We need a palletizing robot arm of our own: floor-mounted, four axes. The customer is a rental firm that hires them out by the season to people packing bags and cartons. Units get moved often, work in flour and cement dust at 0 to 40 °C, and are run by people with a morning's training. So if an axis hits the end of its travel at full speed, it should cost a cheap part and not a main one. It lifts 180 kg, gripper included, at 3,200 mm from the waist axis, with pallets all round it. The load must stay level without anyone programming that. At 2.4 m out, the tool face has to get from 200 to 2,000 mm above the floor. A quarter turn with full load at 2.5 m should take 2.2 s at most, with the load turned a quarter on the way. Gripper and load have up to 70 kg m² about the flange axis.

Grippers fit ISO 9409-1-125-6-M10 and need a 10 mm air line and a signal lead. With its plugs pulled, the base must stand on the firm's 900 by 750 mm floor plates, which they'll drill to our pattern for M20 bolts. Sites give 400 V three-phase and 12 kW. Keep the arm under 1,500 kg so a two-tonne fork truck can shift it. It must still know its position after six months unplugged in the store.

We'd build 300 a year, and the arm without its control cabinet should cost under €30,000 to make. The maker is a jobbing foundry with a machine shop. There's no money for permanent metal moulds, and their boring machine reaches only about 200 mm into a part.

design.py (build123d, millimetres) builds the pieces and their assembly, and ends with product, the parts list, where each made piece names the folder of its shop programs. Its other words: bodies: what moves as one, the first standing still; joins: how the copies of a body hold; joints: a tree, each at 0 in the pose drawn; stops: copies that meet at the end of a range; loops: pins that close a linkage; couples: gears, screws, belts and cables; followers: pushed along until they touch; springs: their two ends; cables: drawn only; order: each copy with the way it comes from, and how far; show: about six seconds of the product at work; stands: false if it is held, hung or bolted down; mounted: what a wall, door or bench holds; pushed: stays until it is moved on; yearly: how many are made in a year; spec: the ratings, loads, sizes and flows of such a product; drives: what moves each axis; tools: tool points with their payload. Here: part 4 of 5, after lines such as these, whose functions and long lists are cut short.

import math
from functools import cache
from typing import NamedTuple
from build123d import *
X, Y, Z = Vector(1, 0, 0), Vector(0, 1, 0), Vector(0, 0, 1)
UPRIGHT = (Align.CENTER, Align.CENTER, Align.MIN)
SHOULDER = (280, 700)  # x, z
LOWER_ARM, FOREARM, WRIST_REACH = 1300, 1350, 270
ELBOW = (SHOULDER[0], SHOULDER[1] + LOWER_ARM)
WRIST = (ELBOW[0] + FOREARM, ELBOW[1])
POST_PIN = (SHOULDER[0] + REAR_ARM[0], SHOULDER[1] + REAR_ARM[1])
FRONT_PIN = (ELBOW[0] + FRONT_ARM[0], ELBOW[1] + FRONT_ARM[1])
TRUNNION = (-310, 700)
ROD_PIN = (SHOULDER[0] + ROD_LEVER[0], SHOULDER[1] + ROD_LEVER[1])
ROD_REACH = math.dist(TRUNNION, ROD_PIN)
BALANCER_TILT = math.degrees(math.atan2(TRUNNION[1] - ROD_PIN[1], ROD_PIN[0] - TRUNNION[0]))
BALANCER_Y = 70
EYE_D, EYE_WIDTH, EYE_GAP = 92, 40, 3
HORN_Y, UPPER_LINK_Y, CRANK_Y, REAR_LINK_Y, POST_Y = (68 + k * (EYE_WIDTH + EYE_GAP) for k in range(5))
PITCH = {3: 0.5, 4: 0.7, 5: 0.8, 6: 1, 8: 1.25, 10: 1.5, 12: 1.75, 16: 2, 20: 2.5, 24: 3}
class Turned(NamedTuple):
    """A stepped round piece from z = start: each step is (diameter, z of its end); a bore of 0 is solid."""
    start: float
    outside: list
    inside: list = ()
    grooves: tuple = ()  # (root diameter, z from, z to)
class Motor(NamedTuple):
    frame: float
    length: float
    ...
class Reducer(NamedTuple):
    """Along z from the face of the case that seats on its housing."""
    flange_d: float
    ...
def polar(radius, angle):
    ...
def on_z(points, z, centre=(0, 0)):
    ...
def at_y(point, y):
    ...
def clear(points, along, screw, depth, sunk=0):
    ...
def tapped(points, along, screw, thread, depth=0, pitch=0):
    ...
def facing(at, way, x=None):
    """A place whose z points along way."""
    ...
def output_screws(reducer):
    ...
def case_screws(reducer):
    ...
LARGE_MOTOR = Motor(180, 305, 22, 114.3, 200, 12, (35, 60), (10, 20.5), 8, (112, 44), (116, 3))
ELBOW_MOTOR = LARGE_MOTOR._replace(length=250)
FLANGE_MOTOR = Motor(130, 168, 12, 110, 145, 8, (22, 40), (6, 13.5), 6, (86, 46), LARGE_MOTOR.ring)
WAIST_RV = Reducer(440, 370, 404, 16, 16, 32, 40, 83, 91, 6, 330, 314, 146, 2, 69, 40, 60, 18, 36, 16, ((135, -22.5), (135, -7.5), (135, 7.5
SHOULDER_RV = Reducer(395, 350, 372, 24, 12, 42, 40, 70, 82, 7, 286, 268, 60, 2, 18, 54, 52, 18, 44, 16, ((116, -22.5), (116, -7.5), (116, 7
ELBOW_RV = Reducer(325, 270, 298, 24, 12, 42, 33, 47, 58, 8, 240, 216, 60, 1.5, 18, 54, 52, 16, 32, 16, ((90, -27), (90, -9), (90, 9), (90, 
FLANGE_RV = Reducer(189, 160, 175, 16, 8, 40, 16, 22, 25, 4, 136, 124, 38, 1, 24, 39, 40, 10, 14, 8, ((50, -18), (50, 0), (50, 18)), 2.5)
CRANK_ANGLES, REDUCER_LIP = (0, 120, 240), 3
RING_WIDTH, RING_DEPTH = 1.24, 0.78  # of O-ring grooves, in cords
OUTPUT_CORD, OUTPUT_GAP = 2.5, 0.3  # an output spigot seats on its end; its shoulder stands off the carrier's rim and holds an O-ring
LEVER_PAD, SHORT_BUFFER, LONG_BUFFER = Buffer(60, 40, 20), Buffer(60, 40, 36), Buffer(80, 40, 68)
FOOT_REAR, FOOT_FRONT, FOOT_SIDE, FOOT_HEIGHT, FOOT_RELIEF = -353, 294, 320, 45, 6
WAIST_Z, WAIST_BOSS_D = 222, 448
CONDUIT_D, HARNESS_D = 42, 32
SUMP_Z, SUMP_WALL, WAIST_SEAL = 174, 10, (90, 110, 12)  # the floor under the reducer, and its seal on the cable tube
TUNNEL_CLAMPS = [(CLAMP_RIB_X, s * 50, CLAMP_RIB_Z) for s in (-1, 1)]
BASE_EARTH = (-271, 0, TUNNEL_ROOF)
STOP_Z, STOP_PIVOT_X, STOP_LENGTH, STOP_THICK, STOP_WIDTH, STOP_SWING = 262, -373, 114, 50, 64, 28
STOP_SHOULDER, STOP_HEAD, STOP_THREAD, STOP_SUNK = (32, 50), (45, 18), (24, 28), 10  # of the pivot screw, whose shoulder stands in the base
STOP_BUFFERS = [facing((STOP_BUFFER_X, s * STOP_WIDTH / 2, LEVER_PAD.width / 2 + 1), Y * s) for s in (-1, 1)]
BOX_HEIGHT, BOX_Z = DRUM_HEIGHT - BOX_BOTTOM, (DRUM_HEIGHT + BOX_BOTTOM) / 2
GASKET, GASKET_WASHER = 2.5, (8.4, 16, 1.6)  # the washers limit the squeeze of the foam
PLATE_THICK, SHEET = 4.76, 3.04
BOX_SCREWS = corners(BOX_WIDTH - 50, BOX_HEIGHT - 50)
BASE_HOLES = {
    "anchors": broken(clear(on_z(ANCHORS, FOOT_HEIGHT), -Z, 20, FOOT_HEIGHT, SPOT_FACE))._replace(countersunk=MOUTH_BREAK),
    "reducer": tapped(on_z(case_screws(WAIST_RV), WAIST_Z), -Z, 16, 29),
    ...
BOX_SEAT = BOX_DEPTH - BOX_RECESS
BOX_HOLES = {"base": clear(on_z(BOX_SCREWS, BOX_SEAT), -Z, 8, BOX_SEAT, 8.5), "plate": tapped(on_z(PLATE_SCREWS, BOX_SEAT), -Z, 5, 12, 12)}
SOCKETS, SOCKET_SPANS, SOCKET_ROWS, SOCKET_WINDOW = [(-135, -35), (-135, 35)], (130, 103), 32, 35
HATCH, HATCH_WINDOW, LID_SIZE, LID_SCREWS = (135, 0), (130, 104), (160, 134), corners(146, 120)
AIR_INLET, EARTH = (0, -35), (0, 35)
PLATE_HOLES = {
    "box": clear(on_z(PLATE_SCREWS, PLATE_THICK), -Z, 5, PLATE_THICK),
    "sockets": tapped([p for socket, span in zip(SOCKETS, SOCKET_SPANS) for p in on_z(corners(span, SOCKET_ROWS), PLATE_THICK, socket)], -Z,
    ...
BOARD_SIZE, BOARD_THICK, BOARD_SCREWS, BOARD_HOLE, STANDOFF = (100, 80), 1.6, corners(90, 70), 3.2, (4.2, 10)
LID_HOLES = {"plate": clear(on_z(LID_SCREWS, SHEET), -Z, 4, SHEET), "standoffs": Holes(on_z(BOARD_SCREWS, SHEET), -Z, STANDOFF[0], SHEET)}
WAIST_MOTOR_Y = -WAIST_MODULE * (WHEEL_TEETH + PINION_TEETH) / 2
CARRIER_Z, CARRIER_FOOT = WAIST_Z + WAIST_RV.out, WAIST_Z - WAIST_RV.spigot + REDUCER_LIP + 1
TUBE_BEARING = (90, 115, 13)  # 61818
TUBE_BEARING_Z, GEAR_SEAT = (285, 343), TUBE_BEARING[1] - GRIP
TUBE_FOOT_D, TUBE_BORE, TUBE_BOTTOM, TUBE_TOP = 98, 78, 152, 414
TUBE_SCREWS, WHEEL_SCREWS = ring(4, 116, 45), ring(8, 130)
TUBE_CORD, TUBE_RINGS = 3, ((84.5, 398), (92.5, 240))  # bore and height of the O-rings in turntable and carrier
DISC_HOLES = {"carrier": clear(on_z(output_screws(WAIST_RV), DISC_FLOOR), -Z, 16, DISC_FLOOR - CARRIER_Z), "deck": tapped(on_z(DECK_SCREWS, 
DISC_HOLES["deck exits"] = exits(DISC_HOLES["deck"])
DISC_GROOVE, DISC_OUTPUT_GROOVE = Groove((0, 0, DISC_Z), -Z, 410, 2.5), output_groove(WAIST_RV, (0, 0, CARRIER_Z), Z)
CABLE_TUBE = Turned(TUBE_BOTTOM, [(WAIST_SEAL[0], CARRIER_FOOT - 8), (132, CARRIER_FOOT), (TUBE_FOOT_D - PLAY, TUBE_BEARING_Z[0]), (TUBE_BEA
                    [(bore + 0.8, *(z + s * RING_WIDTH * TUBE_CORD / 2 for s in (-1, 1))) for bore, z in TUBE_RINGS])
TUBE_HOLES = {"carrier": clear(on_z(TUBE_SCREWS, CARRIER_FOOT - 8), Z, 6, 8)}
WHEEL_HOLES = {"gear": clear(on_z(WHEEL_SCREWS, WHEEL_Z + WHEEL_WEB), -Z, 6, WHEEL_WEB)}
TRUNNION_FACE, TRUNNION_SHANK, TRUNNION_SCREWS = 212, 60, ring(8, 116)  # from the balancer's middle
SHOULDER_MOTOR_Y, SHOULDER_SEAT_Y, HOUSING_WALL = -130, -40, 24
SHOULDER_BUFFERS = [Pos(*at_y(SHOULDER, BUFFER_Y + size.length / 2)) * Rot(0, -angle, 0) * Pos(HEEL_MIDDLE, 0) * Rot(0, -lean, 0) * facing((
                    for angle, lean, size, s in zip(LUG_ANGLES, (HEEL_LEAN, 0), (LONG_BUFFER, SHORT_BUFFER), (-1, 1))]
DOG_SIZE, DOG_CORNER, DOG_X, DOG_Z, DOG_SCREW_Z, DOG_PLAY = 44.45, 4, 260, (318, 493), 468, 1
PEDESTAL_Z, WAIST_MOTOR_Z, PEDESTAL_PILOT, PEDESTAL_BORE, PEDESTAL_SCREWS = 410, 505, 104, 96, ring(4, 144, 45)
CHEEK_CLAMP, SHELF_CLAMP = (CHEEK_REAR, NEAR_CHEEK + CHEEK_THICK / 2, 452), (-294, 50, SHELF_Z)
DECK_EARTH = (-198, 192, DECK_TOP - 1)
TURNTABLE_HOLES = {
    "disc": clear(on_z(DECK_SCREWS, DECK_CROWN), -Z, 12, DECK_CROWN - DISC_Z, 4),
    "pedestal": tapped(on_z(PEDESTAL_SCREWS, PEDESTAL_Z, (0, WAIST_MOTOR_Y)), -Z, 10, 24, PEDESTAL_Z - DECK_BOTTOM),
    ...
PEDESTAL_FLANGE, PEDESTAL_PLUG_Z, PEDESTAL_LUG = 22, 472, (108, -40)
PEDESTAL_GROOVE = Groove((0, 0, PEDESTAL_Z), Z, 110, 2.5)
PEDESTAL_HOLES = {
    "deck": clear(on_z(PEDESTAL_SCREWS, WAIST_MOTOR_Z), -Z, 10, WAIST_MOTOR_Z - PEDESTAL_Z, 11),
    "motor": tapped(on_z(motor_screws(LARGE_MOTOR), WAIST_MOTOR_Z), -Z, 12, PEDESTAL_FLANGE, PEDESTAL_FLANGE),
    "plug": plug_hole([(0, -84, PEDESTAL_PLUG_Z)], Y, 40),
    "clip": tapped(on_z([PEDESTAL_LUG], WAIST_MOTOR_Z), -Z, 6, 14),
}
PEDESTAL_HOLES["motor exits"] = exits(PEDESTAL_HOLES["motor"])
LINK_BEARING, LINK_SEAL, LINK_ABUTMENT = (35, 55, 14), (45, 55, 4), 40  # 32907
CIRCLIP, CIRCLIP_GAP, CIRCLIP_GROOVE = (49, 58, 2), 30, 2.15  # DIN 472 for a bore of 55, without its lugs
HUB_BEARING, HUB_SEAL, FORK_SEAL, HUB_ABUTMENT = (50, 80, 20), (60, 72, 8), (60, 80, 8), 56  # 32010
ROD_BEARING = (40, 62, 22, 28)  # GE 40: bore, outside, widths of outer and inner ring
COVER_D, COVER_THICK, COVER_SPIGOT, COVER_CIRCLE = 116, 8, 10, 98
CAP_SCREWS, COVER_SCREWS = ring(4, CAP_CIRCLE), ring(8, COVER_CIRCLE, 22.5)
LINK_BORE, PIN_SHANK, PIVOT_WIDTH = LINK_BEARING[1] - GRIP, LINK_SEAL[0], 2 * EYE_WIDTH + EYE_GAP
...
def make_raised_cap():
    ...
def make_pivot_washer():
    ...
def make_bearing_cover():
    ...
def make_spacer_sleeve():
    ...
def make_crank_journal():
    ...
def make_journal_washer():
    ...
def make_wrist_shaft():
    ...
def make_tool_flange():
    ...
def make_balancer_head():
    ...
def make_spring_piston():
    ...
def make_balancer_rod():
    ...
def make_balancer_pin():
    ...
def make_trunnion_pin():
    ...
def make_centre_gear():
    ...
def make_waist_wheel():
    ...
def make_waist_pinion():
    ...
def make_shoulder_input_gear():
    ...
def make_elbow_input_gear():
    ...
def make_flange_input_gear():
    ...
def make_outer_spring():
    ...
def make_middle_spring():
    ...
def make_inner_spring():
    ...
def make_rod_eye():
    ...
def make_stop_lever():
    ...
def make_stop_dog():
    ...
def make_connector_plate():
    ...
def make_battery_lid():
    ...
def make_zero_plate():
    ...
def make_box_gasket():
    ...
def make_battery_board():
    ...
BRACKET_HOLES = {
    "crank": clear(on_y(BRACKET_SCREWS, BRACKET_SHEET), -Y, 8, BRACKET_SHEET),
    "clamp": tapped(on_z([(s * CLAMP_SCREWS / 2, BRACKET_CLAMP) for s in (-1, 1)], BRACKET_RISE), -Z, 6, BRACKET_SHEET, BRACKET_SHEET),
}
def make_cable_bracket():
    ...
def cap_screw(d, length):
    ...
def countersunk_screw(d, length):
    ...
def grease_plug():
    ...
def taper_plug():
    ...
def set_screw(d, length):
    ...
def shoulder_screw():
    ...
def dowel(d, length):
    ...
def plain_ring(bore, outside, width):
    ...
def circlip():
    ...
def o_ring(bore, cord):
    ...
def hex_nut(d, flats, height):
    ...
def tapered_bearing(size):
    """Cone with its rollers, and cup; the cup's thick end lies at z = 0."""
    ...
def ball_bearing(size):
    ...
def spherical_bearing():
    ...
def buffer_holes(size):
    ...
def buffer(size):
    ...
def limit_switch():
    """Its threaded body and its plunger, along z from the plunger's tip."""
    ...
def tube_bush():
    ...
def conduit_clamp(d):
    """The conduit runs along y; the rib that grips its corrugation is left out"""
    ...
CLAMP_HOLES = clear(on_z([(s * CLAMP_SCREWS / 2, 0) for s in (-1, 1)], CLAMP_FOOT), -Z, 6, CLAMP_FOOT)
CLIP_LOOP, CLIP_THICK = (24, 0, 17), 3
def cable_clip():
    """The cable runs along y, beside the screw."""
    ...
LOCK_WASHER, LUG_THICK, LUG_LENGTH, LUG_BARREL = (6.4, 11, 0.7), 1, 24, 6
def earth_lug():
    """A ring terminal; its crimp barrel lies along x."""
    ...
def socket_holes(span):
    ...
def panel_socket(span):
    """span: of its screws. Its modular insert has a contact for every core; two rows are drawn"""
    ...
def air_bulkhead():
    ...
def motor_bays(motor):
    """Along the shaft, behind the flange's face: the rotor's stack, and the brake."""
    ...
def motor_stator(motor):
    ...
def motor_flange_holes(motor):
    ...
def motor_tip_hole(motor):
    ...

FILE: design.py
@cache
def motor_rotor(motor):
    (d, length), (width, height), (stack_end, stack_start) = motor.shaft, motor.key, motor_bays(motor)[0]
    with BuildPart() as rotor:
        turn(Turned(-motor.length - 24, [(12, -motor.length), (d + 5, stack_end), (0.6 * motor.frame, stack_start), (d + 5, 6), (d - 0.01, length)]))
        block((0, height), (0.01 - width / 2, width / 2 - 0.01), (12, length - 14))
        drill(motor_tip_hole(motor))
    return rotor.part


@cache
def motor_brake(motor):
    low, high = motor_bays(motor)[1]
    return turned_piece(Turned(low, [(0.7 * motor.frame, high)], [(motor.shaft[0] + 5.5, high)]))


@cache
def motor_encoder(motor):
    d, length = motor.encoder
    with BuildPart() as encoder:
        Cylinder(d / 2, length, align=UPRIGHT)
        fillet(encoder.edges().sort_by(Axis.Z)[0], 6)
        block((0, motor.frame / 2 - 8), (-19, 19), (6, length))
        barrel((0, 0, length - 26), Z, 12.5, 27, mode=Mode.SUBTRACT)
    return encoder.part


PLUG_HEIGHT, PLUG_LENGTH = 24, 88


def motor_plug():
    """An angled socket with its keyed plug, whose lead leaves along x."""
    with BuildPart() as plug:
        barrel((0, 0, 0), Z, 24, PLUG_HEIGHT + 6)
        barrel((-14, 0, PLUG_HEIGHT), X, 25, 50, 4)
        barrel((30, 0, PLUG_HEIGHT), X, 28, 20, 1)
        barrel((45, 0, PLUG_HEIGHT), X, 23, PLUG_LENGTH - 45, 3)
    return plug.part


def case_holes(rv):
    return clear(on_z(case_screws(rv), rv.flange), -Z, rv.screw, rv.flange)


def carrier_holes(rv):
    return tapped(on_z(output_screws(rv), rv.out), -Z, rv.bolt, 2 * rv.bolt, 2 * rv.bolt + 2)


def pin_ring(rv):
    """Radius and ends of the rib of pins that also holds the carrier's bearings apart."""
    middle = (rv.body - rv.spigot) / 2 - 6
    return rv.carrier_d / 2 - rv.width / 3, middle - rv.width / 2, middle + rv.width / 2


@cache
def reducer_case(rv):
    bore, spigot, flange, (rib, low, high), groove = rv.carrier_d / 2 + 0.03, rv.spigot_d / 2, rv.flange_d / 2, pin_ring(rv), rv.spigot_d / 2 - RING_DEPTH * rv.cord
    body, half, lip = flange if rv is WAIST_RV else rv.spigot_d / 2, RING_WIDTH * rv.cord / 2, REDUCER_LIP - rv.spigot
    with BuildPart() as case:
        add(spun([(rv.crank_radius, -rv.spigot), (spigot - 1, -rv.spigot), (spigot, 1 - rv.spigot), (spigot, -10 - half), (groove, -10 - half), (groove, -10 + half), (spigot, -10 + half),
                  (spigot, 0), (flange, 0), *([] if body == flange else [(flange, rv.flange - 1), (flange - 1, rv.flange), (body, rv.flange)]), (body, rv.body - 2), (body - 2, rv.body),
                  (bore, rv.body), (bore, high), (rib, high), (rib, low), (bore, low), (bore, lip), (rv.crank_radius, lip)]))
        if body == flange:
            with BuildSketch(level(rv.flange)) as scallops:
                with PolarLocations(rv.circle / 2 + 15, rv.screws, 180 / rv.screws):
                    SlotCenterToCenter(30, 42)
            extrude(scallops.sketch, rv.body, mode=Mode.SUBTRACT)
        drill(case_holes(rv))
    return case.part


def planet_face(rv):
    return rv.out - 3 - rv.width, rv.out - 3


TUBE_THREADS = tapped(on_z(TUBE_SCREWS, CARRIER_FOOT - WAIST_Z), Z, 6, 14)


@cache
def reducer_carrier(rv):
    """The cycloidal discs, main bearings and output seal are drawn as one with it"""
    r, (rib, low, high), foot, top = rv.carrier_d / 2, pin_ring(rv), REDUCER_LIP + 1 - rv.spigot, rv.out + rv.rim
    middle = [(rv.bore / 2, TUBE_BEARING_Z[0] - WAIST_Z - 3), (TUBE_FOOT_D / 2, TUBE_BEARING_Z[0] - WAIST_Z - 3), (TUBE_FOOT_D / 2, foot)] if rv is WAIST_RV else [(rv.bore / 2, foot)]
    with BuildPart() as carrier:
        add(spun([(r, foot), (r, low - 0.03), (rib - 0.5, low - 0.03), (rib - 0.5, high + 0.03), (r, high + 0.03), (r, top), (rv.recess_d / 2 + 0.4, top), (rv.recess_d / 2, top - 0.4),
                  (rv.recess_d / 2, rv.out), (rv.bore / 2, rv.out), *middle]))
        for angle in CRANK_ANGLES:
            at = polar(rv.crank_radius, angle)
            barrel((*at, planet_face(rv)[0] - 2), Z, rv.module * (rv.planet + 2) + 2, rv.width + 5.5, mode=Mode.SUBTRACT)
            barrel((*at, foot - 1), Z, rv.crank_d + 0.06, rv.out - foot - 1, mode=Mode.SUBTRACT)
            barrel((*at, low - 0.1), Z, 1.25 * rv.crank_d + 4, high - low + 0.2, mode=Mode.SUBTRACT)
        drill(carrier_holes(rv), *([TUBE_THREADS] if rv is WAIST_RV else []))
    return carrier.part


@cache
def reducer_crank(rv):
    """An eccentric shaft with its planet gear."""
    (_, low, high), (under, over) = pin_ring(rv), planet_face(rv)
    with BuildPart() as crank:
        extrude(toothed(rv.module, rv.planet).moved(Pos(0, 0, under)), over - under, dir=Z)
        barrel((0, 0, REDUCER_LIP + 1 - rv.spigot), Z, rv.crank_d, under + rv.spigot - REDUCER_LIP)
        for k, s in enumerate((-1, 1)):
            barrel((s * 1.2, 0, low + k * (high - low) / 2), Z, 1.25 * rv.crank_d, (high - low) / 2)
    return crank.part


# ================================================================ places
HERE = Location()
SHOULDER_AT, ELBOW_AT, WRIST_AT, POST_AT, FRONT_PIN_AT = (Pos(*at_y(p, 0)) for p in (SHOULDER, ELBOW, WRIST, POST_PIN, FRONT_PIN))
PEDESTAL_AT = Pos(0, WAIST_MOTOR_Y, 0)
STOP_AT = Pos(STOP_PIVOT_X, 0, STOP_Z)
GASKET_AT = facing((FOOT_REAR, 0, BOX_Z), -X, -Y)
BOX_AT = GASKET_AT * Pos(0, 0, GASKET_WASHER[2])
PLATE_AT = BOX_AT * Pos(0, 0, BOX_SEAT)
LID_AT = PLATE_AT * Pos(*HATCH, PLATE_THICK)
BOARD_AT = LID_AT * Pos(0, 0, SHEET - STANDOFF[1]) * Rot(180, 0, 0)
SOCKETS_AT = [PLATE_AT * Pos(*socket, PLATE_THICK) for socket in SOCKETS]
BALANCER_AT = Pos(*at_y(TRUNNION, BALANCER_Y)) * Rot(0, BALANCER_TILT, 0) * facing((0, 0, 0), X, Z)
ROD_EYE_AT = BALANCER_AT * Pos(0, 0, ROD_REACH) * Rot(0, 0, 180)  # its lip and the pin's shoulder hold the bearing between them
TRUNNIONS_AT = [facing(at_y(TRUNNION, BALANCER_Y + s * TRUNNION_FACE), Y * -s) for s in (-1, 1)]
BALANCER_PIN_AT = facing(at_y(ROD_PIN, ARM_FAR), -Y)
JOURNAL_AT = facing(at_y(ELBOW, JOURNAL_Y), Y)
ZERO_PLATE_AT = WRIST_AT * facing((WRIST_REACH, ZERO_PLATE_Y, 0), -Y)
BRACKET_PLACE = ELBOW_AT * Pos(*at_y(BRACKET_AT, BRACKET_Y))


class Drive(NamedTuple):
    motor: Motor
    reducer: Reducer
    shaft_at: Location  # of rotor and input gear
    frame_at: Location  # its x points to the plugs
    case_at: Location
    swivels: tuple  # of the plugs


def drive(motor, reducer, face, way, plugs, seat, out, swivels):
    return Drive(motor, reducer, facing(face, way), facing(face, way, plugs), facing(seat, out), swivels)


FLANGE_X = WRIST[0] + WRIST_REACH
WAIST = drive(LARGE_MOTOR, WAIST_RV, (0, WAIST_MOTOR_Y, WAIST_MOTOR_Z), -Z, -Y, (0, 0, WAIST_Z), Z, (56, 41))
SHOULDER_DRIVE = drive(LARGE_MOTOR, SHOULDER_RV, at_y(SHOULDER, SHOULDER_MOTOR_Y), Y, -Z, at_y(SHOULDER, SHOULDER_SEAT_Y), Y, (-25, -10))
ELBOW_DRIVE = drive(ELBOW_MOTOR, ELBOW_RV, at_y(ELBOW, ELBOW_MOTOR_Y), Y, -Z, at_y(ELBOW, ELBOW_SEAT_Y), Y, (25, 20))
FLANGE_DRIVE = drive(FLANGE_MOTOR, FLANGE_RV, (FLANGE_X, 0, WRIST[1] + FLANGE_MOTOR_Z), -Z, -Y, (FLANGE_X, 0, WRIST[1] + FLANGE_SEAT_Z), -Z, (-71, -57))
DRIVES = {"Waist": WAIST, "Shoulder": SHOULDER_DRIVE, "Elbow": ELBOW_DRIVE, "Flange": FLANGE_DRIVE}
TOOL_AT = FLANGE_DRIVE.case_at * Pos(0, 0, FLANGE_RV.out)


def heads(at, holes, lift=0):
    """Where the screws' heads bear, in a pattern of holes of the piece placed at at."""
    return [at * facing(Vector(p) + holes.along * (holes.recess[1] - lift), -holes.along) for p in holes.points]


def cranks(d):
    rv = d.reducer
    return [d.case_at * Pos(*polar(rv.crank_radius, a)) * Rot(0, 0, a + 180 + 180 / rv.planet) for a in CRANK_ANGLES]


def encoder_at(d):
    return d.frame_at * Pos(0, 0, -d.motor.length - d.motor.encoder[1])


def plugs(d):
    """Power and brake on the frame, feedback on the encoder."""
    m = d.motor
    feet = (((m.frame - 1) / 2, 0, 0.36 * m.length - m.length), (m.frame / 2 - 8, 0, -m.length - 22))
    return [d.frame_at * facing(foot, X, Z) * Rot(0, 0, swivel) for foot, swivel in zip(feet, d.swivels)]


def motor_ring(d):
    return d.frame_at * Pos(0, 0, -RING_DEPTH * d.motor.ring[1] / 2)


def case_ring(d):
    return d.case_at * Pos(0, 0, -10)


def groove_ring(at, groove):
    return at * facing(groove.at, groove.along) * Pos(0, 0, RING_DEPTH * groove.cord / 2) * o_ring(groove.bore, groove.cord)


def case_ring_size(rv):
    return round(rv.spigot_d - 1.75 * rv.cord), rv.cord


# The link pivots; the z of each runs from the cap's face of the link to the eye that holds the pin.
PIVOTS = [at * facing(eye.mouth.at, eye.mouth.along) for at, eyes in ((POST_AT, REAR_LINK_EYES), (FRONT_PIN_AT, UPPER_LINK_EYES)) for eye in eyes]
PIVOT_BODIES = [("rear link", "turntable"), ("rear link", "bell crank"), ("upper link", "bell crank"), ("upper link", "wrist")]

OVER = Rot(180, 0, 0)
PINS_AT = [p * Pos(0, 0, PIVOT_WIDTH) * OVER for p in PIVOTS]
CIRCLIPS_AT = [p * Pos(0, 0, (EYE_WIDTH - CIRCLIP[2]) / 2) for p in PIVOTS]
PIVOT_BEARINGS = [at * q for at in CIRCLIPS_AT for q in (OVER, Pos(0, 0, CIRCLIP[2]))]
CAPS_AT = [p * Rot(0, 0, 90 * k) for k, p in enumerate(PIVOTS)]
WASHERS_AT = [p * Pos(0, 0, CONE_FACES[0]) * OVER for p in PIVOTS]
CHEEKS = [facing(at_y(WRIST, s * FORK_OUT), Y * -s) for s in (-1, 1)]
COVERS_AT, SHELL_HATCH_AT = [*CHEEKS, facing(at_y(ELBOW, CRANK_END), -Y)], BALANCER_AT * Pos(0, 0, SHELL_REAR)
HUB_BEARINGS = [*(c * Pos(0, 0, COVER_SPIGOT) for c in COVERS_AT), facing(at_y(ELBOW, CRANK_FLOOR), Y)]
SLEEVES_AT = [c * Pos(0, 0, COVER_SPIGOT + HUB_BEARING[2]) for c in COVERS_AT]
FORK_SEALS = [facing(at_y(WRIST, s * FORK_IN), Y * s) for s in (-1, 1)]
JOURNAL_WASHER_AT = facing(at_y(ELBOW, CRANK_END - COVER_SPIGOT), Y)
ROD_BEARINGS = [*(facing(at_y(TRUNNION, BALANCER_Y + s * (SHELL_BOSS - ROD_BEARING[2] / 2)), Y) for s in (-1, 1)), facing(at_y(ROD_PIN, BALANCER_Y), Y)]
BUFFERS_AT = [*(STOP_AT * at for at in STOP_BUFFERS), *SHOULDER_BUFFERS, ELBOW_AT * ELBOW_BUFFER]
BUFFER_SIZES = [LEVER_PAD, LEVER_PAD, LONG_BUFFER, SHORT_BUFFER, SHORT_BUFFER]
BUFFER_BODIES = ["stop lever", "stop lever", "turntable", "turntable", "forearm"]
SWITCH_AT = WRIST_AT * facing((SWITCH_TIP, CAM_Y, SWITCH_Z), X)
GROMMET_AT = WRIST_AT * facing(at_y(WRIST_CLAMPING[-1], GROMMET_Y), Y)
CLAMPS_AT = [Pos(*SHELF_CLAMP), *(SHOULDER_AT * facing(at_y(p, ARM_CLAMP_Y), Y) for p in ARM_CLAMPS),
             BRACKET_PLACE * Pos(0, BRACKET_CLAMP, BRACKET_RISE), ELBOW_AT * facing(FORE_CLAMP, -Y) * Rot(0, 0, FORE_CLAMP_ANGLE),
             facing(CHEEK_CLAMP, -X, Z), *(facing(p, -Z, Y) for p in TUNNEL_CLAMPS)]
CLAMP_BODIES = ["turntable", "lower arm", "lower arm", "bell crank", "forearm", "turntable", "base", "base"]
EARTHS_AT = [PLATE_AT * Pos(*EARTH) * OVER * Rot(0, 0, 90), Pos(*DECK_EARTH) * Rot(0, 0, -90), facing(BASE_EARTH, -Z, -X)]
LUGS_AT = [at * Pos(0, 0, LOCK_WASHER[2]) for at in EARTHS_AT]
CLIPS_AT = [PEDESTAL_AT * Pos(*PEDESTAL_LUG, WAIST_MOTOR_Z), *(ELBOW_AT * facing(p, -Y, -Z) for p in FORE_CLIPS), WRIST_AT * facing(WRIST_CLIP, -Y, Z)]
CLIP_BODIES = ["turntable", "forearm", "forearm", "forearm", "wrist"]
# Each reducer's grease room has a port to fill it on one side of the reducer and one to drain it on the other. Places and bodies: plugs with a head on machined faces, taper plugs elsewhere.
PLUGS = {
    "Grease plug": ([*heads(HERE, TURNTABLE_HOLES["plug"]), *heads(ELBOW_AT, FORE_HOLES["plug"]), *(p for at in (*COVERS_AT, SHELL_HATCH_AT) for p in heads(at, COVER_HOLES["grease"]))],
                    ["turntable", "forearm", "forearm", "wrist", "wrist", "bell crank", "balancer"]),
    "Taper plug": ([*heads(PEDESTAL_AT, PEDESTAL_HOLES["plug"]), *heads(SHOULDER_AT, ARM_HOLES["drain"]), *heads(WRIST_AT, WRIST_HOLES["plug"]), *heads(SHOULDER_AT, ARM_HOLES["elbow port"])],
                   ["turntable", "lower arm", "wrist", "wrist", "lower arm"]),
    "Drain plug": ([*heads(HERE, BASE_HOLES["drain"]), *heads(TOOL_AT, TOOL_SIDE_HOLES["drain"], -0.5)], ["base", "flange"]),
    "Blanking plug": ([p for at in TRUNNIONS_AT for p in heads(at, TRUNNION_HOLES["jack"])], ["turntable"] * 4),
}


def tip_screw(d, gear):
    return [d.shaft_at * Pos(0, 0, gear.seat)]


# ISO 4762 screws, class 12.9: thread, length, places.
# Short screws of caps, pins, buffers and clamps take thread lock too; output, pedestal and flange motor screws, which meet grease, take thread sealant.
SCREWS = {
    "Box screw": (8, 90, heads(BOX_AT, BOX_HOLES["base"])),
    "Plate screw": (5, 12, heads(PLATE_AT, PLATE_HOLES["box"])),
    "Socket screw": (4, 10, [p for at, span in zip(SOCKETS_AT, SOCKET_SPANS) for p in heads(at, socket_holes(span))]),
    "Lid screw": (4, 8, heads(LID_AT, LID_HOLES["plate"])),
    "Board screw": (3, 8, [BOARD_AT * Pos(*p, BOARD_THICK) for p in BOARD_SCREWS]),
    "Earth screw": (6, 16, [*heads(PLATE_AT, PLATE_HOLES["earth"]), *(at * Pos(0, 0, LUG_THICK) for at in LUGS_AT[1:])]),
    "Buffer screw": (6, 20, [p for at, size in zip(BUFFERS_AT, BUFFER_SIZES) for p in heads(at, buffer_holes(size))]),
    "Dog screw, thread lock": (10, 65, heads(HERE, TURNTABLE_HOLES["dog"])),
    "Zero plate screw, thread lock": (4, 10, heads(ZERO_PLATE_AT, ZERO_PLATE_HOLES["neck"])),
    "Waist case screw": (16, 65, heads(WAIST.case_at, case_holes(WAIST_RV))),
    "Tube screw": (6, 20, heads(HERE, TUBE_HOLES["carrier"])),
    "Waist output screw": (16, 50, heads(HERE, DISC_HOLES["carrier"])),
    "Wheel screw, thread lock": (6, 20, heads(HERE, WHEEL_HOLES["gear"])),
    "Deck screw": (12, 75, heads(HERE, TURNTABLE_HOLES["disc"])),
    "Pedestal screw": (10, 100, heads(PEDESTAL_AT, PEDESTAL_HOLES["deck"])),
    "Motor screw": (12, 40, [p for d in (WAIST, SHOULDER_DRIVE, ELBOW_DRIVE) for p in heads(d.frame_at, motor_flange_holes(d.motor))]),
    "Flange motor screw": (8, 30, heads(FLANGE_DRIVE.frame_at, motor_flange_holes(FLANGE_MOTOR))),
    "Waist pinion screw, thread lock": (8, WAIST_PINION.screw_length, tip_screw(WAIST, WAIST_PINION)),
    "Shoulder gear screw, thread lock": (8, SHOULDER_GEAR.screw_length, tip_screw(SHOULDER_DRIVE, SHOULDER_GEAR)),
    "Elbow gear screw, thread lock": (8, ELBOW_GEAR.screw_length, tip_screw(ELBOW_DRIVE, ELBOW_GEAR)),
    "Flange gear screw, thread lock": (6, FLANGE_GEAR.screw_length, tip_screw(FLANGE_DRIVE, FLANGE_GEAR)),
    "Shoulder case screw": (12, 60, heads(SHOULDER_DRIVE.case_at, case_holes(SHOULDER_RV))),
    "Shoulder output screw": (16, 90, heads(SHOULDER_AT, ARM_HOLES["shoulder"])),
    "Elbow case screw": (12, 60, heads(ELBOW_DRIVE.case_at, case_holes(ELBOW_RV))),
    "Elbow output screw": (16, 80, heads(SHOULDER_AT, ARM_HOLES["elbow"])),
    "Flange case screw": (8, 35, heads(FLANGE_DRIVE.case_at, case_holes(FLANGE_RV))),
    "Flange output screw": (8, 45, heads(TOOL_AT, TOOL_HOLES["carrier"])),
    "Post screw": (12, 50, heads(POST_AT, POST_HOLES["foot"])),
    "Journal screw": (12, 40, heads(JOURNAL_AT, JOURNAL_HOLES["flange"])),
    "Pin screw": (5, 16, [*(p for at in PINS_AT for p in heads(at, CAP_HOLES["ring"])), *heads(BALANCER_PIN_AT, BALANCER_PIN_HOLES["ring"])]),
    "Cap screw": (5, 16, [p for at in PIVOTS for p in heads(at, CAP_HOLES["ring"])]),
    "Cover screw": (6, 20, [p for at in COVERS_AT for p in heads(at, COVER_HOLES["ring"])]),
    "Hatch screw": (6, 20, heads(SHELL_HATCH_AT, COVER_HOLES["ring"])),
    "Trunnion screw": (6, 20, [p for at in TRUNNIONS_AT for p in heads(at, TRUNNION_HOLES["ring"])]),
    "Head screw": (8, 30, heads(BALANCER_AT, HEAD_HOLES["shell"])),
    "Bracket screw, thread lock": (8, 16, heads(BRACKET_PLACE, BRACKET_HOLES["crank"])),
    "Clamp screw": (6, 16, [p for at in CLAMPS_AT for p in heads(at, CLAMP_HOLES)]),
    "Clip screw": (6, 12, [at * Pos(0, 0, CLIP_THICK) for at in CLIPS_AT]),
}


def screws(name):
    d, length, places = SCREWS[name]
    return [at * cap_screw(d, length) for at in places]


def each(places, piece):
    return [at * piece for at in places]


if __name__ == "__main__":
    plug, tube_bearing, rod_bearing, pin = motor_plug(), ball_bearing(TUBE_BEARING), spherical_bearing(), dowel(10, 24)
    tube_bearings, switch = [Pos(0, 0, z) for z in TUBE_BEARING_Z], limit_switch()
    assembly = Compound(children=[
        HERE * make_base(),  # Base-1
        GASKET_AT * make_box_gasket(),  # Box gasket-1
        *each([GASKET_AT * Pos(*p) for p in BOX_SCREWS], plain_ring(*GASKET_WASHER)),  # Gasket washer
        BOX_AT * make_connector_box(),  # Connector box-1
        PLATE_AT * make_connector_plate(),  # Connector plate-1
        SOCKETS_AT[0] * panel_socket(SOCKET_SPANS[0]),  # Cabinet socket-1
        SOCKETS_AT[1] * panel_socket(SOCKET_SPANS[1]),  # Feedback socket-1
        PLATE_AT * Pos(*AIR_INLET, PLATE_THICK) * air_bulkhead(),  # Air inlet-1
        *each(EARTHS_AT, plain_ring(*LOCK_WASHER)),  # Earth lock washer
        *each(LUGS_AT, earth_lug()),  # Earth lug
        LUGS_AT[0] * Pos(0, 0, LUG_THICK) * hex_nut(6, 10, 5.2),  # Earth nut-1
        LID_AT * make_battery_lid(),  # Battery lid-1
        *each([LID_AT * Pos(*p, SHEET) * OVER for p in BOARD_SCREWS], plain_ring(3, *STANDOFF)),  # Standoff
        BOARD_AT * make_battery_board(),  # Battery board-1
        STOP_AT * make_stop_lever(),  # Stop lever-1
        STOP_AT * Pos(0, 0, -STOP_SUNK) * shoulder_screw(),  # Stop pivot, thread lock-1
        STOP_AT * Pos(STOP_LENGTH, 0) * make_stop_pin(),  # Stop pin-1
        *each(BUFFERS_AT[:2], buffer(LEVER_PAD)),  # Stop buffer
        BUFFERS_AT[2] * buffer(LONG_BUFFER),  # Long crush buffer-1
        *each(BUFFERS_AT[3:], buffer(SHORT_BUFFER)),  # Short crush buffer
        Pos(DOG_X, 0, DOG_Z[0]) * make_stop_dog(),  # Stop dog-1
        WAIST.case_at * reducer_case(WAIST_RV),  # Waist reducer case-1
        WAIST.case_at * reducer_carrier(WAIST_RV),  # Waist reducer carrier-1
        *each(cranks(WAIST), reducer_crank(WAIST_RV)),  # Waist reducer crank
        case_ring(WAIST) * o_ring(*case_ring_size(WAIST_RV)),  # Waist case O-ring-1
        Pos(0, 0, SUMP_Z - WAIST_SEAL[2]) * plain_ring(*WAIST_SEAL),  # Waist seal-1
        HERE * make_cable_tube(),  # Cable tube-1
        Pos(0, 0, TUBE_RINGS[0][1]) * o_ring(TUBE_RINGS[0][0], TUBE_CORD),  # Tube O-ring-1
        Pos(0, 0, TUBE_RINGS[1][1]) * o_ring(TUBE_RINGS[1][0], TUBE_CORD),  # Tube foot O-ring-1
        *each([Pos(0, 0, CABLE_TUBE.start), Pos(0, 0, TUBE_TOP) * OVER], tube_bush()),  # Tube bush
        groove_ring(HERE, DISC_GROOVE),  # Disc O-ring-1
        groove_ring(PEDESTAL_AT, PEDESTAL_GROOVE),  # Pedestal O-ring-1
        groove_ring(HERE, DISC_OUTPUT_GROOVE),  # Waist output O-ring-1
        groove_ring(SHOULDER_AT, ARM_GROOVES["shoulder"]),  # Shoulder output O-ring-1
        groove_ring(SHOULDER_AT, ARM_GROOVES["elbow"]),  # Elbow output O-ring-1
        groove_ring(TOOL_AT, TOOL_GROOVE),  # Flange output O-ring-1
        *each(tube_bearings, tube_bearing[0]),  # Centre bearing inner ring
        *each(tube_bearings, tube_bearing[1]),  # Centre bearing outer ring
        HERE * make_bearing_spacer(),  # Bearing spacer-1
        HERE * make_centre_sleeve(),  # Centre sleeve-1
        HERE * make_centre_gear(),  # Centre gear-1
        HERE * make_waist_wheel(),  # Waist wheel-1
        HERE * make_waist_disc(),  # Waist disc-1
        HERE * make_turntable(),  # Turntable-1
        PEDESTAL_AT * make_motor_pedestal(),  # Motor pedestal-1
        WAIST.frame_at * motor_stator(LARGE_MOTOR),  # Waist motor stator-1
        WAIST.shaft_at * motor_rotor(LARGE_MOTOR),  # Waist motor rotor-1
        WAIST.frame_at * motor_brake(LARGE_MOTOR),  # Waist motor brake-1
        encoder_at(WAIST) * motor_encoder(LARGE_MOTOR),  # Waist motor encoder-1
        *each(plugs(WAIST), plug),  # Waist motor plug
        WAIST.shaft_at * make_waist_pinion(),  # Waist pinion-1
        *each([motor_ring(d) for d in DRIVES.values()], o_ring(*LARGE_MOTOR.ring)),  # Motor O-ring
        SHOULDER_DRIVE.case_at * reducer_case(SHOULDER_RV),  # Shoulder reducer case-1
        SHOULDER_DRIVE.case_at * reducer_carrier(SHOULDER_RV),  # Shoulder reducer carrier-1
        *each(cranks(SHOULDER_DRIVE), reducer_crank(SHOULDER_RV)),  # Shoulder reducer crank
        case_ring(SHOULDER_DRIVE) * o_ring(*case_ring_size(SHOULDER_RV)),  # Shoulder case O-ring-1
        SHOULDER_DRIVE.frame_at * motor_stator(LARGE_MOTOR),  # Shoulder motor stator-1
        SHOULDER_DRIVE.shaft_at * motor_rotor(LARGE_MOTOR),  # Shoulder motor rotor-1
        SHOULDER_DRIVE.frame_at * motor_brake(LARGE_MOTOR),  # Shoulder motor brake-1
        encoder_at(SHOULDER_DRIVE) * motor_encoder(LARGE_MOTOR),  # Shoulder motor encoder-1
        *each(plugs(SHOULDER_DRIVE), plug),  # Shoulder motor plug
        SHOULDER_DRIVE.shaft_at * make_shoulder_input_gear(),  # Shoulder input gear-1
        SHOULDER_AT * make_lower_arm(),  # Lower arm-1
        ELBOW_DRIVE.case_at * reducer_case(ELBOW_RV),  # Elbow reducer case-1
        ELBOW_DRIVE.case_at * reducer_carrier(ELBOW_RV),  # Elbow reducer carrier-1
        *each(cranks(ELBOW_DRIVE), reducer_crank(ELBOW_RV)),  # Elbow reducer crank
        case_ring(ELBOW_DRIVE) * o_ring(*case_ring_size(ELBOW_RV)),  # Elbow case O-ring-1
        ELBOW_DRIVE.frame_at * motor_stator(ELBOW_MOTOR),  # Elbow motor stator-1
        ELBOW_DRIVE.shaft_at * motor_rotor(ELBOW_MOTOR),  # Elbow motor rotor-1
        ELBOW_DRIVE.frame_at * motor_brake(ELBOW_MOTOR),  # Elbow motor brake-1
        encoder_at(ELBOW_DRIVE) * motor_encoder(ELBOW_MOTOR),  # Elbow motor encoder-1
        *each(plugs(ELBOW_DRIVE), plug),  # Elbow motor plug
        ELBOW_DRIVE.shaft_at * make_elbow_input_gear(),  # Elbow input gear-1
        ELBOW_AT * make_forearm(),  # Forearm-1
        facing(at_y(WRIST, 0), Y) * make_wrist_shaft(),  # Wrist shaft-1
        facing((WRIST[0] + WRIST_SHAFT.outside[0][0] / 2 + 25, 0, WRIST[1]), X) * set_screw(10, 25),  # Wrist set screw, thread lock-1
        WRIST_AT * make_wrist_housing(),  # Wrist housing-1
        SWITCH_AT * switch[0],  # Limit switch-1
        SWITCH_AT * switch[1],  # Limit switch plunger-1
        GROMMET_AT * plain_ring(*GROMMET),  # Grommet-1
        FLANGE_DRIVE.case_at * reducer_case(FLANGE_RV),  # Flange reducer case-1
        FLANGE_DRIVE.case_at * reducer_carrier(FLANGE_RV),  # Flange reducer carrier-1
        *each(cranks(FLANGE_DRIVE), reducer_crank(FLANGE_RV)),  # Flange reducer crank
        case_ring(FLANGE_DRIVE) * o_ring(*case_ring_size(FLANGE_RV)),  # Flange case O-ring-1
        FLANGE_DRIVE.frame_at * motor_stator(FLANGE_MOTOR),  # Flange motor stator-1
        FLANGE_DRIVE.shaft_at * motor_rotor(FLANGE_MOTOR),  # Flange motor rotor-1
        FLANGE_DRIVE.frame_at * motor_brake(FLANGE_MOTOR),  # Flange motor brake-1
        encoder_at(FLANGE_DRIVE) * motor_encoder(FLANGE_MOTOR),  # Flange motor encoder-1
        *each(plugs(FLANGE_DRIVE), plug),  # Flange motor plug
        FLANGE_DRIVE.shaft_at * make_flange_input_gear(),  # Flange input gear-1
        TOOL_AT * make_tool_flange(),  # Tool flange-1
        ZERO_PLATE_AT * make_zero_plate(),  # Zero plate-1
        POST_AT * make_link_post(),  # Link post-1
        *each([Pos(*p) * Pos(0, 0, -12) for p in TURNTABLE_HOLES["dowels"].points], pin),  # Post dowel
        POST_AT * make_rear_link(),  # Rear link-1
        JOURNAL_AT * make_crank_journal(),  # Crank journal-1
        ELBOW_AT * make_bell_crank(),  # Bell crank-1
        JOURNAL_WASHER_AT * make_journal_washer(),  # Journal washer-1
        heads(JOURNAL_WASHER_AT, JOURNAL_WASHER_HOLES["screw"])[0] * countersunk_screw(12, 30),  # Journal end screw, thread lock-1
        FRONT_PIN_AT * make_upper_link(),  # Upper link-1
        *each(PINS_AT[:3], make_pivot_pin()),  # Pivot pin
        PINS_AT[3] * make_horn_pin(),  # Horn pin-1
        *each(CIRCLIPS_AT, circlip()),  # Pivot circlip
        *each(PIVOT_BEARINGS, tapered_bearing(LINK_BEARING)[0]),  # Pivot bearing cone
        *each(PIVOT_BEARINGS, tapered_bearing(LINK_BEARING)[1]),  # Pivot bearing cup
        *each([p * Pos(0, 0, EYE_WIDTH - LINK_SEAL[2]) for p in PIVOTS], plain_ring(*LINK_SEAL)),  # Lip seal
        *each(WASHERS_AT, make_pivot_washer()),  # Pivot washer
        *each([heads(at, PIVOT_WASHER_HOLES["screw"])[0] for at in WASHERS_AT], countersunk_screw(8, 20)),  # Pivot end screw, thread lock
        *each(CIRCLIPS_AT, plain_ring(LINK_BEARING[0] + 0.1, LINK_ABUTMENT, CIRCLIP[2])),  # Pivot shim
        *each(CAPS_AT[:2], make_flat_cap()),  # Flat cap
        *each(CAPS_AT[2:], make_raised_cap()),  # Raised cap
        *each(HUB_BEARINGS, tapered_bearing(HUB_BEARING)[0]),  # Hub bearing cone
        *each(HUB_BEARINGS, tapered_bearing(HUB_BEARING)[1]),  # Hub bearing cup
        *each(SLEEVES_AT, make_spacer_sleeve()),  # Spacer sleeve
        *each(FORK_SEALS, plain_ring(*FORK_SEAL)),  # Fork seal
        facing(at_y(ELBOW, CRANK_Y), Y) * plain_ring(*HUB_SEAL),  # Hub seal-1

        *each([c * Pos(0, 0, COVER_SPIGOT - SHIM) for c in COVERS_AT], plain_ring(COVER_BORE, HUB_BEARING[1] - 0.2, SHIM)),  # Hub shim
        *each(COVERS_AT, make_bearing_cover()),  # Bearing cover
        BALANCER_AT * make_balancer_shell(),  # Balancer shell-1
        SHELL_HATCH_AT * make_bearing_cover(),  # Balancer hatch-1
        BALANCER_AT * make_balancer_head(),  # Balancer head-1
        *each([BALANCER_AT * Pos(0, 0, z) for z in BUSH_Z], plain_ring(*BUSH)),  # Guide bush
        BALANCER_AT * Pos(0, 0, EYE_REST - ROD_SEAL[2] - 1) * plain_ring(*ROD_SEAL),  # Rod seal-1
        BALANCER_AT * Pos(0, 0, PISTON_FACE) * make_outer_spring(),  # Outer spring-1
        BALANCER_AT * Pos(0, 0, PISTON_FACE + SPRING_STEP) * make_middle_spring(),  # Middle spring-1
        BALANCER_AT * Pos(0, 0, PISTON_FACE + 2 * SPRING_STEP) * make_inner_spring(),  # Inner spring-1
        BALANCER_AT * make_spring_piston(),  # Spring piston-1
        BALANCER_AT * make_balancer_rod(),  # Balancer rod-1
        BALANCER_AT * Pos(0, 0, PISTON.start - 21.5) * hex_nut(ROD_THREAD, 36, 21.5),  # Piston nut, thread lock-1
        ROD_EYE_AT * make_rod_eye(),  # Rod eye-1
        *each(ROD_BEARINGS, rod_bearing[0]),  # Balancer bearing inner ring
        *each(ROD_BEARINGS, rod_bearing[1]),  # Balancer bearing outer ring
        *each(TRUNNIONS_AT, make_trunnion_pin()),  # Trunnion pin
        BALANCER_PIN_AT * make_balancer_pin(),  # Balancer pin-1
        BRACKET_PLACE * make_cable_bracket(),  # Cable bracket-1
        *each(CLAMPS_AT[:5], conduit_clamp(CONDUIT_D)),  # Conduit clamp
        *each(CLAMPS_AT[5:], conduit_clamp(HARNESS_D)),  # Harness clamp
        *each(CLIPS_AT, cable_clip()),  # Cable clip
        *each(PLUGS["Grease plug"][0], grease_plug()),  # Grease plug
        *each(PLUGS["Taper plug"][0], taper_plug()),  # Taper plug
        *each(PLUGS["Drain plug"][0], taper_plug()),  # Drain plug
        *each(PLUGS["Blanking plug"][0], grease_plug()),  # Blanking plug
        *screws("Box screw"),  # Box screw
        *screws("Plate screw"),  # Plate screw
        *screws("Socket screw"),  # Socket screw
        *screws("Lid screw"),  # Lid screw
        *screws("Board screw"),  # Board screw
        *screws("Earth screw"),  # Earth screw
        *screws("Buffer screw"),  # Buffer screw
        *screws("Dog screw, thread lock"),  # Dog screw, thread lock
        *screws("Zero plate screw, thread lock"),  # Zero plate screw, thread lock
        *screws("Waist case screw"),  # Waist case screw
        *screws("Tube screw"),  # Tube screw
        *screws("Waist output screw"),  # Waist output screw
        *screws("Wheel screw, thread lock"),  # Wheel screw, thread lock
        *screws("Deck screw"),  # Deck screw
        *screws("Pedestal screw"),  # Pedestal screw
        *screws("Motor screw"),  # Motor screw
        *screws("Flange motor screw"),  # Flange motor screw
        *screws("Waist pinion screw, thread lock"),  # Waist pinion screw, thread lock
        *screws("Shoulder gear screw, thread lock"),  # Shoulder gear screw, thread lock
        *screws("Elbow gear screw, thread lock"),  # Elbow gear screw, thread lock
        *screws("Flange gear screw, thread lock"),  # Flange gear screw, thread lock
        *screws("Shoulder case screw"),  # Shoulder case screw
        *screws("Shoulder output screw"),  # Shoulder output screw
        *screws("Elbow case screw"),  # Elbow case screw
        *screws("Elbow output screw"),  # Elbow output screw
        *screws("Flange case screw"),  # Flange case screw
        *screws("Flange output screw"),  # Flange output screw
        *screws("Post screw"),  # Post screw
        *screws("Journal screw"),  # Journal screw
        *screws("Pin screw"),  # Pin screw
        *screws("Cap screw"),  # Cap screw
        *screws("Cover screw"),  # Cover screw
        *screws("Hatch screw"),  # Hatch screw
        *screws("Trunnion screw"),  # Trunnion screw
        *screws("Head screw"),  # Head screw
        *screws("Bracket screw, thread lock"),  # Bracket screw, thread lock
        *screws("Clamp screw"),  # Clamp screw
        *screws("Clip screw"),  # Clip screw
    ])


# ================================================================ product
def one(*names):
    return [f"{name}-1" for name in names]


def some(name, *numbers):
    return [f"{name}-{n}" for n in numbers]


def group(name, k, size):
    """The k-th set, from 0, of so many copies."""
    return some(name, *range(k * size + 1, (k + 1) * size + 1))


def every(*names):
    return [copy for name in names for copy in group(name, 0, len(SCREWS[name][2]))]


def point(at, x=0, y=0, z=0):
    return [round(v, 3) for v in (at * Pos(x, y, z)).position]


def threads(*patterns):
    return [{"male": False, "d": h.tap, "pitch": h.pitch, "from": list(p), "to": list(Vector(p) + h.along * h.thread)} for h in patterns for p in h.points]


def male(d, pitch, start, end):
    return {"male": True, "d": d, "pitch": pitch, "from": [0, 0, start], "to": [0, 0, end]}


ORANGE, BLACK = "#f47b20 paint", "#141416 paint"
# The aluminium castings come from the foundry heat-treated to T6; the routes have no step for it
IRON, ALLOY, C45, CRMO, GEAR_STEEL = "ductile iron", "aluminium A356", "steel C45", "alloy steel 42CrMo4", "case-hardening steel 16MnCr5"
MILD, STRUCTURAL = "mild steel S235", "structural steel S355"
MADE = {
    "Base": (IRON, BLACK), "Connector box": (ALLOY, BLACK), "Box gasket": ("foam", "black rubber"), "Connector plate": (MILD, BLACK), "Battery lid": (MILD, BLACK),
    "Battery board": ("FR4", "green plastic"), "Stop lever": (CRMO, "blackened steel"),
    "Cable tube": (C45, "steel"), "Centre sleeve": (C45, "steel"), "Centre gear": (CRMO, "steel"), "Waist wheel": (CRMO, "steel"), "Waist disc": (C45, ORANGE), "Turntable": (IRON, ORANGE), "Motor pedestal": (IRON, ORANGE),
    "Waist pinion": (GEAR_STEEL, "steel"), "Shoulder input gear": (GEAR_STEEL, "steel"), "Elbow input gear": (GEAR_STEEL, "steel"), "Flange input gear": (GEAR_STEEL, "steel"),
    "Lower arm": (IRON, ORANGE), "Forearm": (ALLOY, ORANGE), "Wrist housing": (ALLOY, ORANGE), "Wrist shaft": (CRMO, "steel"), "Tool flange": (C45, "blackened steel"),
    "Link post": (IRON, ORANGE), "Rear link": (IRON, ORANGE), "Upper link": (IRON, ORANGE), "Bell crank": (IRON, ORANGE), "Crank journal": (CRMO, "blackened steel"),
    "Journal washer": (C45, "blackened steel"), "Pivot pin": (CRMO, ORANGE), "Pivot washer": (C45, "blackened steel"), "Flat cap": (C45, ORANGE), "Bearing cover": (C45, ORANGE),
    "Spacer sleeve": (C45, "steel"), "Balancer shell": (IRON, BLACK), "Balancer head": (IRON, BLACK), "Stop pin": (CRMO, "blackened steel"),
    "Outer spring": ("spring steel", "blackened steel"), "Middle spring": ("spring steel", "blackened steel"), "Inner spring": ("spring steel", "blackened steel"),
    "Spring piston": (C45, "blackened steel"), "Balancer rod": (C45, "chrome"), "Rod eye": (C45, "blackened steel"), "Trunnion pin": (CRMO, ORANGE), "Balancer pin": (CRMO, ORANGE),
    "Cable bracket": (MILD, BLACK), "Raised cap": (C45, ORANGE), "Bearing spacer": (C45, "steel"), "Zero plate": (MILD, "zinc steel"),
    "Stop dog": (STRUCTURAL, ORANGE), "Horn pin": (CRMO, ORANGE),
}
pieces = {name: {"folder": name.lower().replace(" ", "_"), "material": material, "finish": finish} for name, (material, finish) in MADE.items()}
pieces["Balancer hatch"] = {**pieces["Bearing cover"], "finish": BLACK}
pieces["Lower arm"]["inside"] = "#3b2019 paint"  # the foundry's primer
pieces["Balancer rod"]["threads"] = [male(ROD_THREAD, PITCH[ROD_THREAD], *span) for span in ROD_THREADS]
pieces["Rod eye"]["threads"] = threads(ROD_EYE_HOLES["rod"])
PAINTED_SCREWS = ("Deck screw", "Pin screw", "Cap screw", "Cover screw", "Trunnion screw", "Post screw", "Flange case screw", "Elbow case screw")
pieces |= {name: {"bought": f"ISO4762 M{d}x{length}", "finish": ORANGE if name in PAINTED_SCREWS else "blackened steel"} for name, (d, length, _) in SCREWS.items()}


def bought(name, grams, finish="steel", material="steel", **more):
    return {"bought": name, "grams": grams, "finish": finish, "material": material, **more}


# name: motor's type, its brake's N m, its kg; reducer's type, its kg, its paint
UNITS = {
    "Waist": ("7.5 kW 48 N m", 72, 34, "hollow cycloidal reducer of size RV-320C", 79.5, BLACK),
    "Shoulder": ("7.5 kW 48 N m", 72, 34, "cycloidal reducer of size RV-700N", 102, ORANGE),
    "Elbow": ("5.5 kW 35 N m", 44, 26, "cycloidal reducer of size RV-500N", 57, ORANGE),
    "Flange": ("2 kW 9.6 N m", 15, 9.5, "cycloidal reducer of size RV-80N", 9.3, ORANGE),
}
for name, (rating, brake, motor_kg, reducer, reducer_kg, paint) in UNITS.items():
    motor, rv = DRIVES[name].motor, DRIVES[name].reducer
    servo = f"AC servo motor {motor.frame} frame 400 V {rating} with 24 V brake {brake} N m, absolute encoder and PTC thermal protector"
    reducer = f"{reducer} ratio {rv.ratio:.0f}"
    crank_grams = round(0.006 * (rv.crank_d ** 2 * (rv.out + rv.spigot) + (rv.module * rv.planet) ** 2 * rv.width))
    pieces |= {
        f"{name} motor stator": bought(servo, round(620 * motor_kg), "#1c1c1e paint"),
        f"{name} motor rotor": bought(servo, round(250 * motor_kg), threads=threads(motor_tip_hole(motor))),
        f"{name} motor brake": bought(servo, round(100 * motor_kg)),
        f"{name} motor encoder": bought(servo, round(20 * motor_kg), "#1c1c1e paint", "aluminium"),
        f"{name} motor plug": bought(servo, 140, "chrome", "zinc"),
        f"{name} reducer case": bought(reducer, round(340 * reducer_kg), paint),
        f"{name} reducer carrier": bought(reducer, round(660 * reducer_kg) - 3 * crank_grams, threads=threads(carrier_holes(rv), *([TUBE_THREADS] if rv is WAIST_RV else []))),
        f"{name} reducer crank": bought(reducer, crank_grams),
        f"{name} case O-ring": {"bought": "ORING {}x{}".format(*case_ring_size(rv))},
        f"{name} output O-ring": {"bought": f"ORING {rv.ring_d}x{OUTPUT_CORD}"},
    }
LIMIT_SWITCH = "plunger limit switch M12x1, two positive-opening contacts 24 V 1 A, IP67, with its lead"
pieces |= {
    "Motor O-ring": {"bought": "ORING {}x{}".format(*LARGE_MOTOR.ring)},
    **{name: {"bought": f"ORING {bore}x{TUBE_CORD}"} for name, (bore, _) in zip(("Tube O-ring", "Tube foot O-ring"), TUBE_RINGS)},
    **{name: {"bought": f"ORING {groove.bore}x{groove.cord}"} for name, groove in (("Disc O-ring", DISC_GROOVE), ("Pedestal O-ring", PEDESTAL_GROOVE))},
    "Tube bush": bought("cable protection bush for a 78 mm bore", 20, "black plastic", "PA6"),
    "Gasket washer": {"bought": "ISO7089 M8"},
    "Pivot shim": bought("peelable shim ring 35x40x2", 4),
    "Pivot circlip": bought("circlip DIN 472 55x2", 8, "blackened steel", "spring steel", flexible=True),
    "Hub shim": bought("peelable shim ring 72x80x1", 9),
    "Centre bearing inner ring": bought("ball bearing 61818, 90x115x13", 110),
    "Centre bearing outer ring": bought("ball bearing 61818, 90x115x13", 170),
    "Pivot bearing cone": bought("tapered roller bearing 32907, 35x55x14", 80),
    "Pivot bearing cup": bought("tapered roller bearing 32907, 35x55x14", 40),
    "Hub bearing cone": bought("tapered roller bearing 32010, 50x80x20", 250),
    "Hub bearing cup": bought("tapered roller bearing 32010, 50x80x20", 120),
    "Balancer bearing inner ring": bought("maintenance-free spherical plain bearing GE40UK-2RS with PTFE lining, 40x62x28", 160),
    "Balancer bearing outer ring": bought("maintenance-free spherical plain bearing GE40UK-2RS with PTFE lining, 40x62x28", 160),
    "Lip seal": bought("shaft seal 45x55x4 NBR", 9, "black rubber", "rubber NBR"),
    "Rod seal": bought("shaft seal 40x50x4 NBR", 8, "black rubber", "rubber NBR"),
    "Hub seal": bought("shaft seal 60x72x8 NBR", 18, "black rubber", "rubber NBR"),
    "Fork seal": bought("shaft seal 60x80x8 NBR", 30, "black rubber", "rubber NBR"),
    "Waist seal": bought("shaft seal 90x110x12 NBR", 60, "black rubber", "rubber NBR"),
    "Guide bush": bought("self-lubricating bronze bush with graphite plugs, 40x50x50", 270, "bronze", "bronze"),
    "Pivot end screw, thread lock": {"bought": "ISO10642 M8x20"},
    "Journal end screw, thread lock": {"bought": "ISO10642 M12x30"},
    "Wrist set screw, thread lock": {"bought": "ISO4026 M10x25"},
    "Piston nut, thread lock": {"bought": f"ISO4032 M{ROD_THREAD}"},
    "Earth nut": {"bought": "ISO4032 M6"},
    "Earth lock washer": bought("toothed lock washer DIN 6797 A 6.4", 0.4),
    "Earth lug": bought("ring terminal M6 for 6 mm2", 2, material="copper"),
    "Post dowel": {"bought": "ISO2338 10x24"},
    "Standoff": {"bought": f"STANDOFF M3x{STANDOFF[1]}"},
    "Stop pivot, thread lock": bought("shoulder screw 32x50 M24, class 12.9", 620, "blackened steel", threads=[male(STOP_THREAD[0], PITCH[STOP_THREAD[0]], 0, -STOP_THREAD[1])]),
    "Stop buffer": bought("polyurethane bumper pad 60x40x20, 95 Shore A, with two steel sleeves", 65, "black plastic", "polyurethane"),
    **{f"{name} crush buffer": bought("crash buffer {}x{}x{}, aluminium honeycomb crushing at 48 MPa, on a steel foot".format(*size), grams, "#141416 paint", "aluminium")
       for name, size, grams in (("Short", SHORT_BUFFER, 180), ("Long", LONG_BUFFER, 300))},
    "Limit switch": bought(LIMIT_SWITCH, 40, material="stainless steel", threads=[male(SWITCH_D, 1, PLUNGER_OUT + 8, PLUNGER_OUT + SWITCH_LENGTH)]),
    "Limit switch plunger": bought(LIMIT_SWITCH, 12, material="stainless steel"),
    "Grommet": bought("sleeve grommet for a 5 mm lead", 0.3, "black rubber", "rubber NBR"),
    **{name: bought("screw plug M10x1 with captive seal", 7, ORANGE, threads=[male(10, 1, 0, -8)]) for name in ("Grease plug", "Blanking plug")},
    **{name: bought("taper plug DIN 906 M10x1 with thread sealant", 3, finish, threads=[male(10, 1, 0, -8)]) for name, finish in (("Taper plug", ORANGE), ("Drain plug", "blackened steel"))},
    **{name: bought(f"two-piece conduit clamp {d} mm", 60, "black plastic", "PA6") for name, d in (("Conduit clamp", CONDUIT_D), ("Harness clamp", HARNESS_D))},
    "Cable clip": bought("cable clip 27 mm", 12, "black plastic", "PA6"),
    "Cabinet socket": bought("heavy-duty panel socket size 24 B, keyed, 690 V 80 A", 380, "grey paint", "aluminium"),
    "Feedback socket": bought("heavy-duty panel socket size 16 B, keyed, 72 contacts 250 V 10 A", 300, "grey paint", "aluminium"),
    "Air inlet": bought("push-in bulkhead union 10 mm M16x1", 35, "chrome", "brass", threads=[male(16, 1, 0, -22)]),
}


def motor_frame(name):
    return [*one(f"{name} motor stator", f"{name} motor brake", f"{name} motor encoder"), *some(f"{name} motor plug", 1, 2)]


def reducer_unit(name):
    return [*one(f"{name} reducer case", f"{name} reducer carrier"), *some(f"{name} reducer crank", 1, 2, 3)]


CAPS, PER_CAP, PER_COVER = [*some("Flat cap", 1, 2), *some("Raised cap", 1, 2)], len(CAP_SCREWS), len(COVER_SCREWS)
PINS, BUFFERS = [*some("Pivot pin", 1, 2, 3), "Horn pin-1"], [*some("Stop buffer", 1, 2), "Long crush buffer-1", *some("Short crush buffer", 1, 2)]
CLAMPS = [*group("Conduit clamp", 0, 5), *group("Harness clamp", 0, 3)]
GEARS = {"Waist": one("Waist pinion", "Waist pinion screw, thread lock"), **{name: one(f"{name} input gear", f"{name} gear screw, thread lock") for name in ("Shoulder", "Elbow", "Flange")}}
bodies = {
    "base": one("Base"),
    "stop lever": one("Stop lever", "Stop pin"),
    "turntable": [*one("Turntable", "Waist reducer carrier", "Waist disc", "Cable tube", "Tube O-ring", "Bearing spacer", "Centre sleeve", "Motor pedestal", "Shoulder reducer case", "Shoulder case O-ring", "Link post"),
                  *one("Tube foot O-ring", "Waist output O-ring", "Disc O-ring", "Pedestal O-ring", "Stop dog", "Dog screw, thread lock"), *some("Tube bush", 1, 2),
                  *motor_frame("Waist"), *motor_frame("Shoulder"), *group("Motor screw", 0, 8), "Earth lock washer-2", "Earth lug-2", "Earth screw-2",
                  *(c for name in ("Centre bearing inner ring", "Motor O-ring", "Post dowel", "Trunnion pin", "Balancer bearing inner ring") for c in some(name, 1, 2)),
                  *every("Tube screw", "Waist output screw", "Deck screw", "Pedestal screw", "Shoulder case screw", "Post screw", "Trunnion screw")],
    "centre gear": [*one("Centre gear", "Waist wheel"), *some("Centre bearing outer ring", 1, 2), *every("Wheel screw, thread lock")],
    "lower arm": [*one("Lower arm", "Shoulder reducer carrier", "Elbow reducer carrier", "Crank journal", "Journal washer", "Journal end screw, thread lock", "Balancer pin"),
                  *one("Shoulder output O-ring", "Elbow output O-ring"),
                  "Balancer bearing inner ring-3", "Spacer sleeve-3", *some("Hub bearing cone", 3, 4), *group("Pin screw", 4, PER_CAP), *every("Shoulder output screw", "Elbow output screw", "Journal screw")],
    "forearm": [*one("Forearm", "Elbow reducer case", "Elbow case O-ring", "Wrist shaft", "Wrist set screw, thread lock"), *motor_frame("Elbow"), "Motor O-ring-3", *group("Motor screw", 2, 4),
                *some("Spacer sleeve", 1, 2), *some("Hub bearing cone", 1, 2), *every("Elbow case screw")],
    "wrist": [*one("Wrist housing", "Flange reducer case", "Flange case O-ring", "Zero plate", "Limit switch", "Grommet"), "Motor O-ring-4", *motor_frame("Flange"), *every("Flange motor screw", "Flange case screw", "Zero plate screw, thread lock"),
              *(c for name in ("Hub bearing cup", "Fork seal", "Hub shim", "Bearing cover") for c in some(name, 1, 2)), *group("Cover screw", 0, 2 * PER_COVER)],
    "switch plunger": one("Limit switch plunger"),
    "flange": [*one("Tool flange", "Flange reducer carrier", "Flange output O-ring"), *every("Flange output screw")],
    "rear link": one("Rear link"),
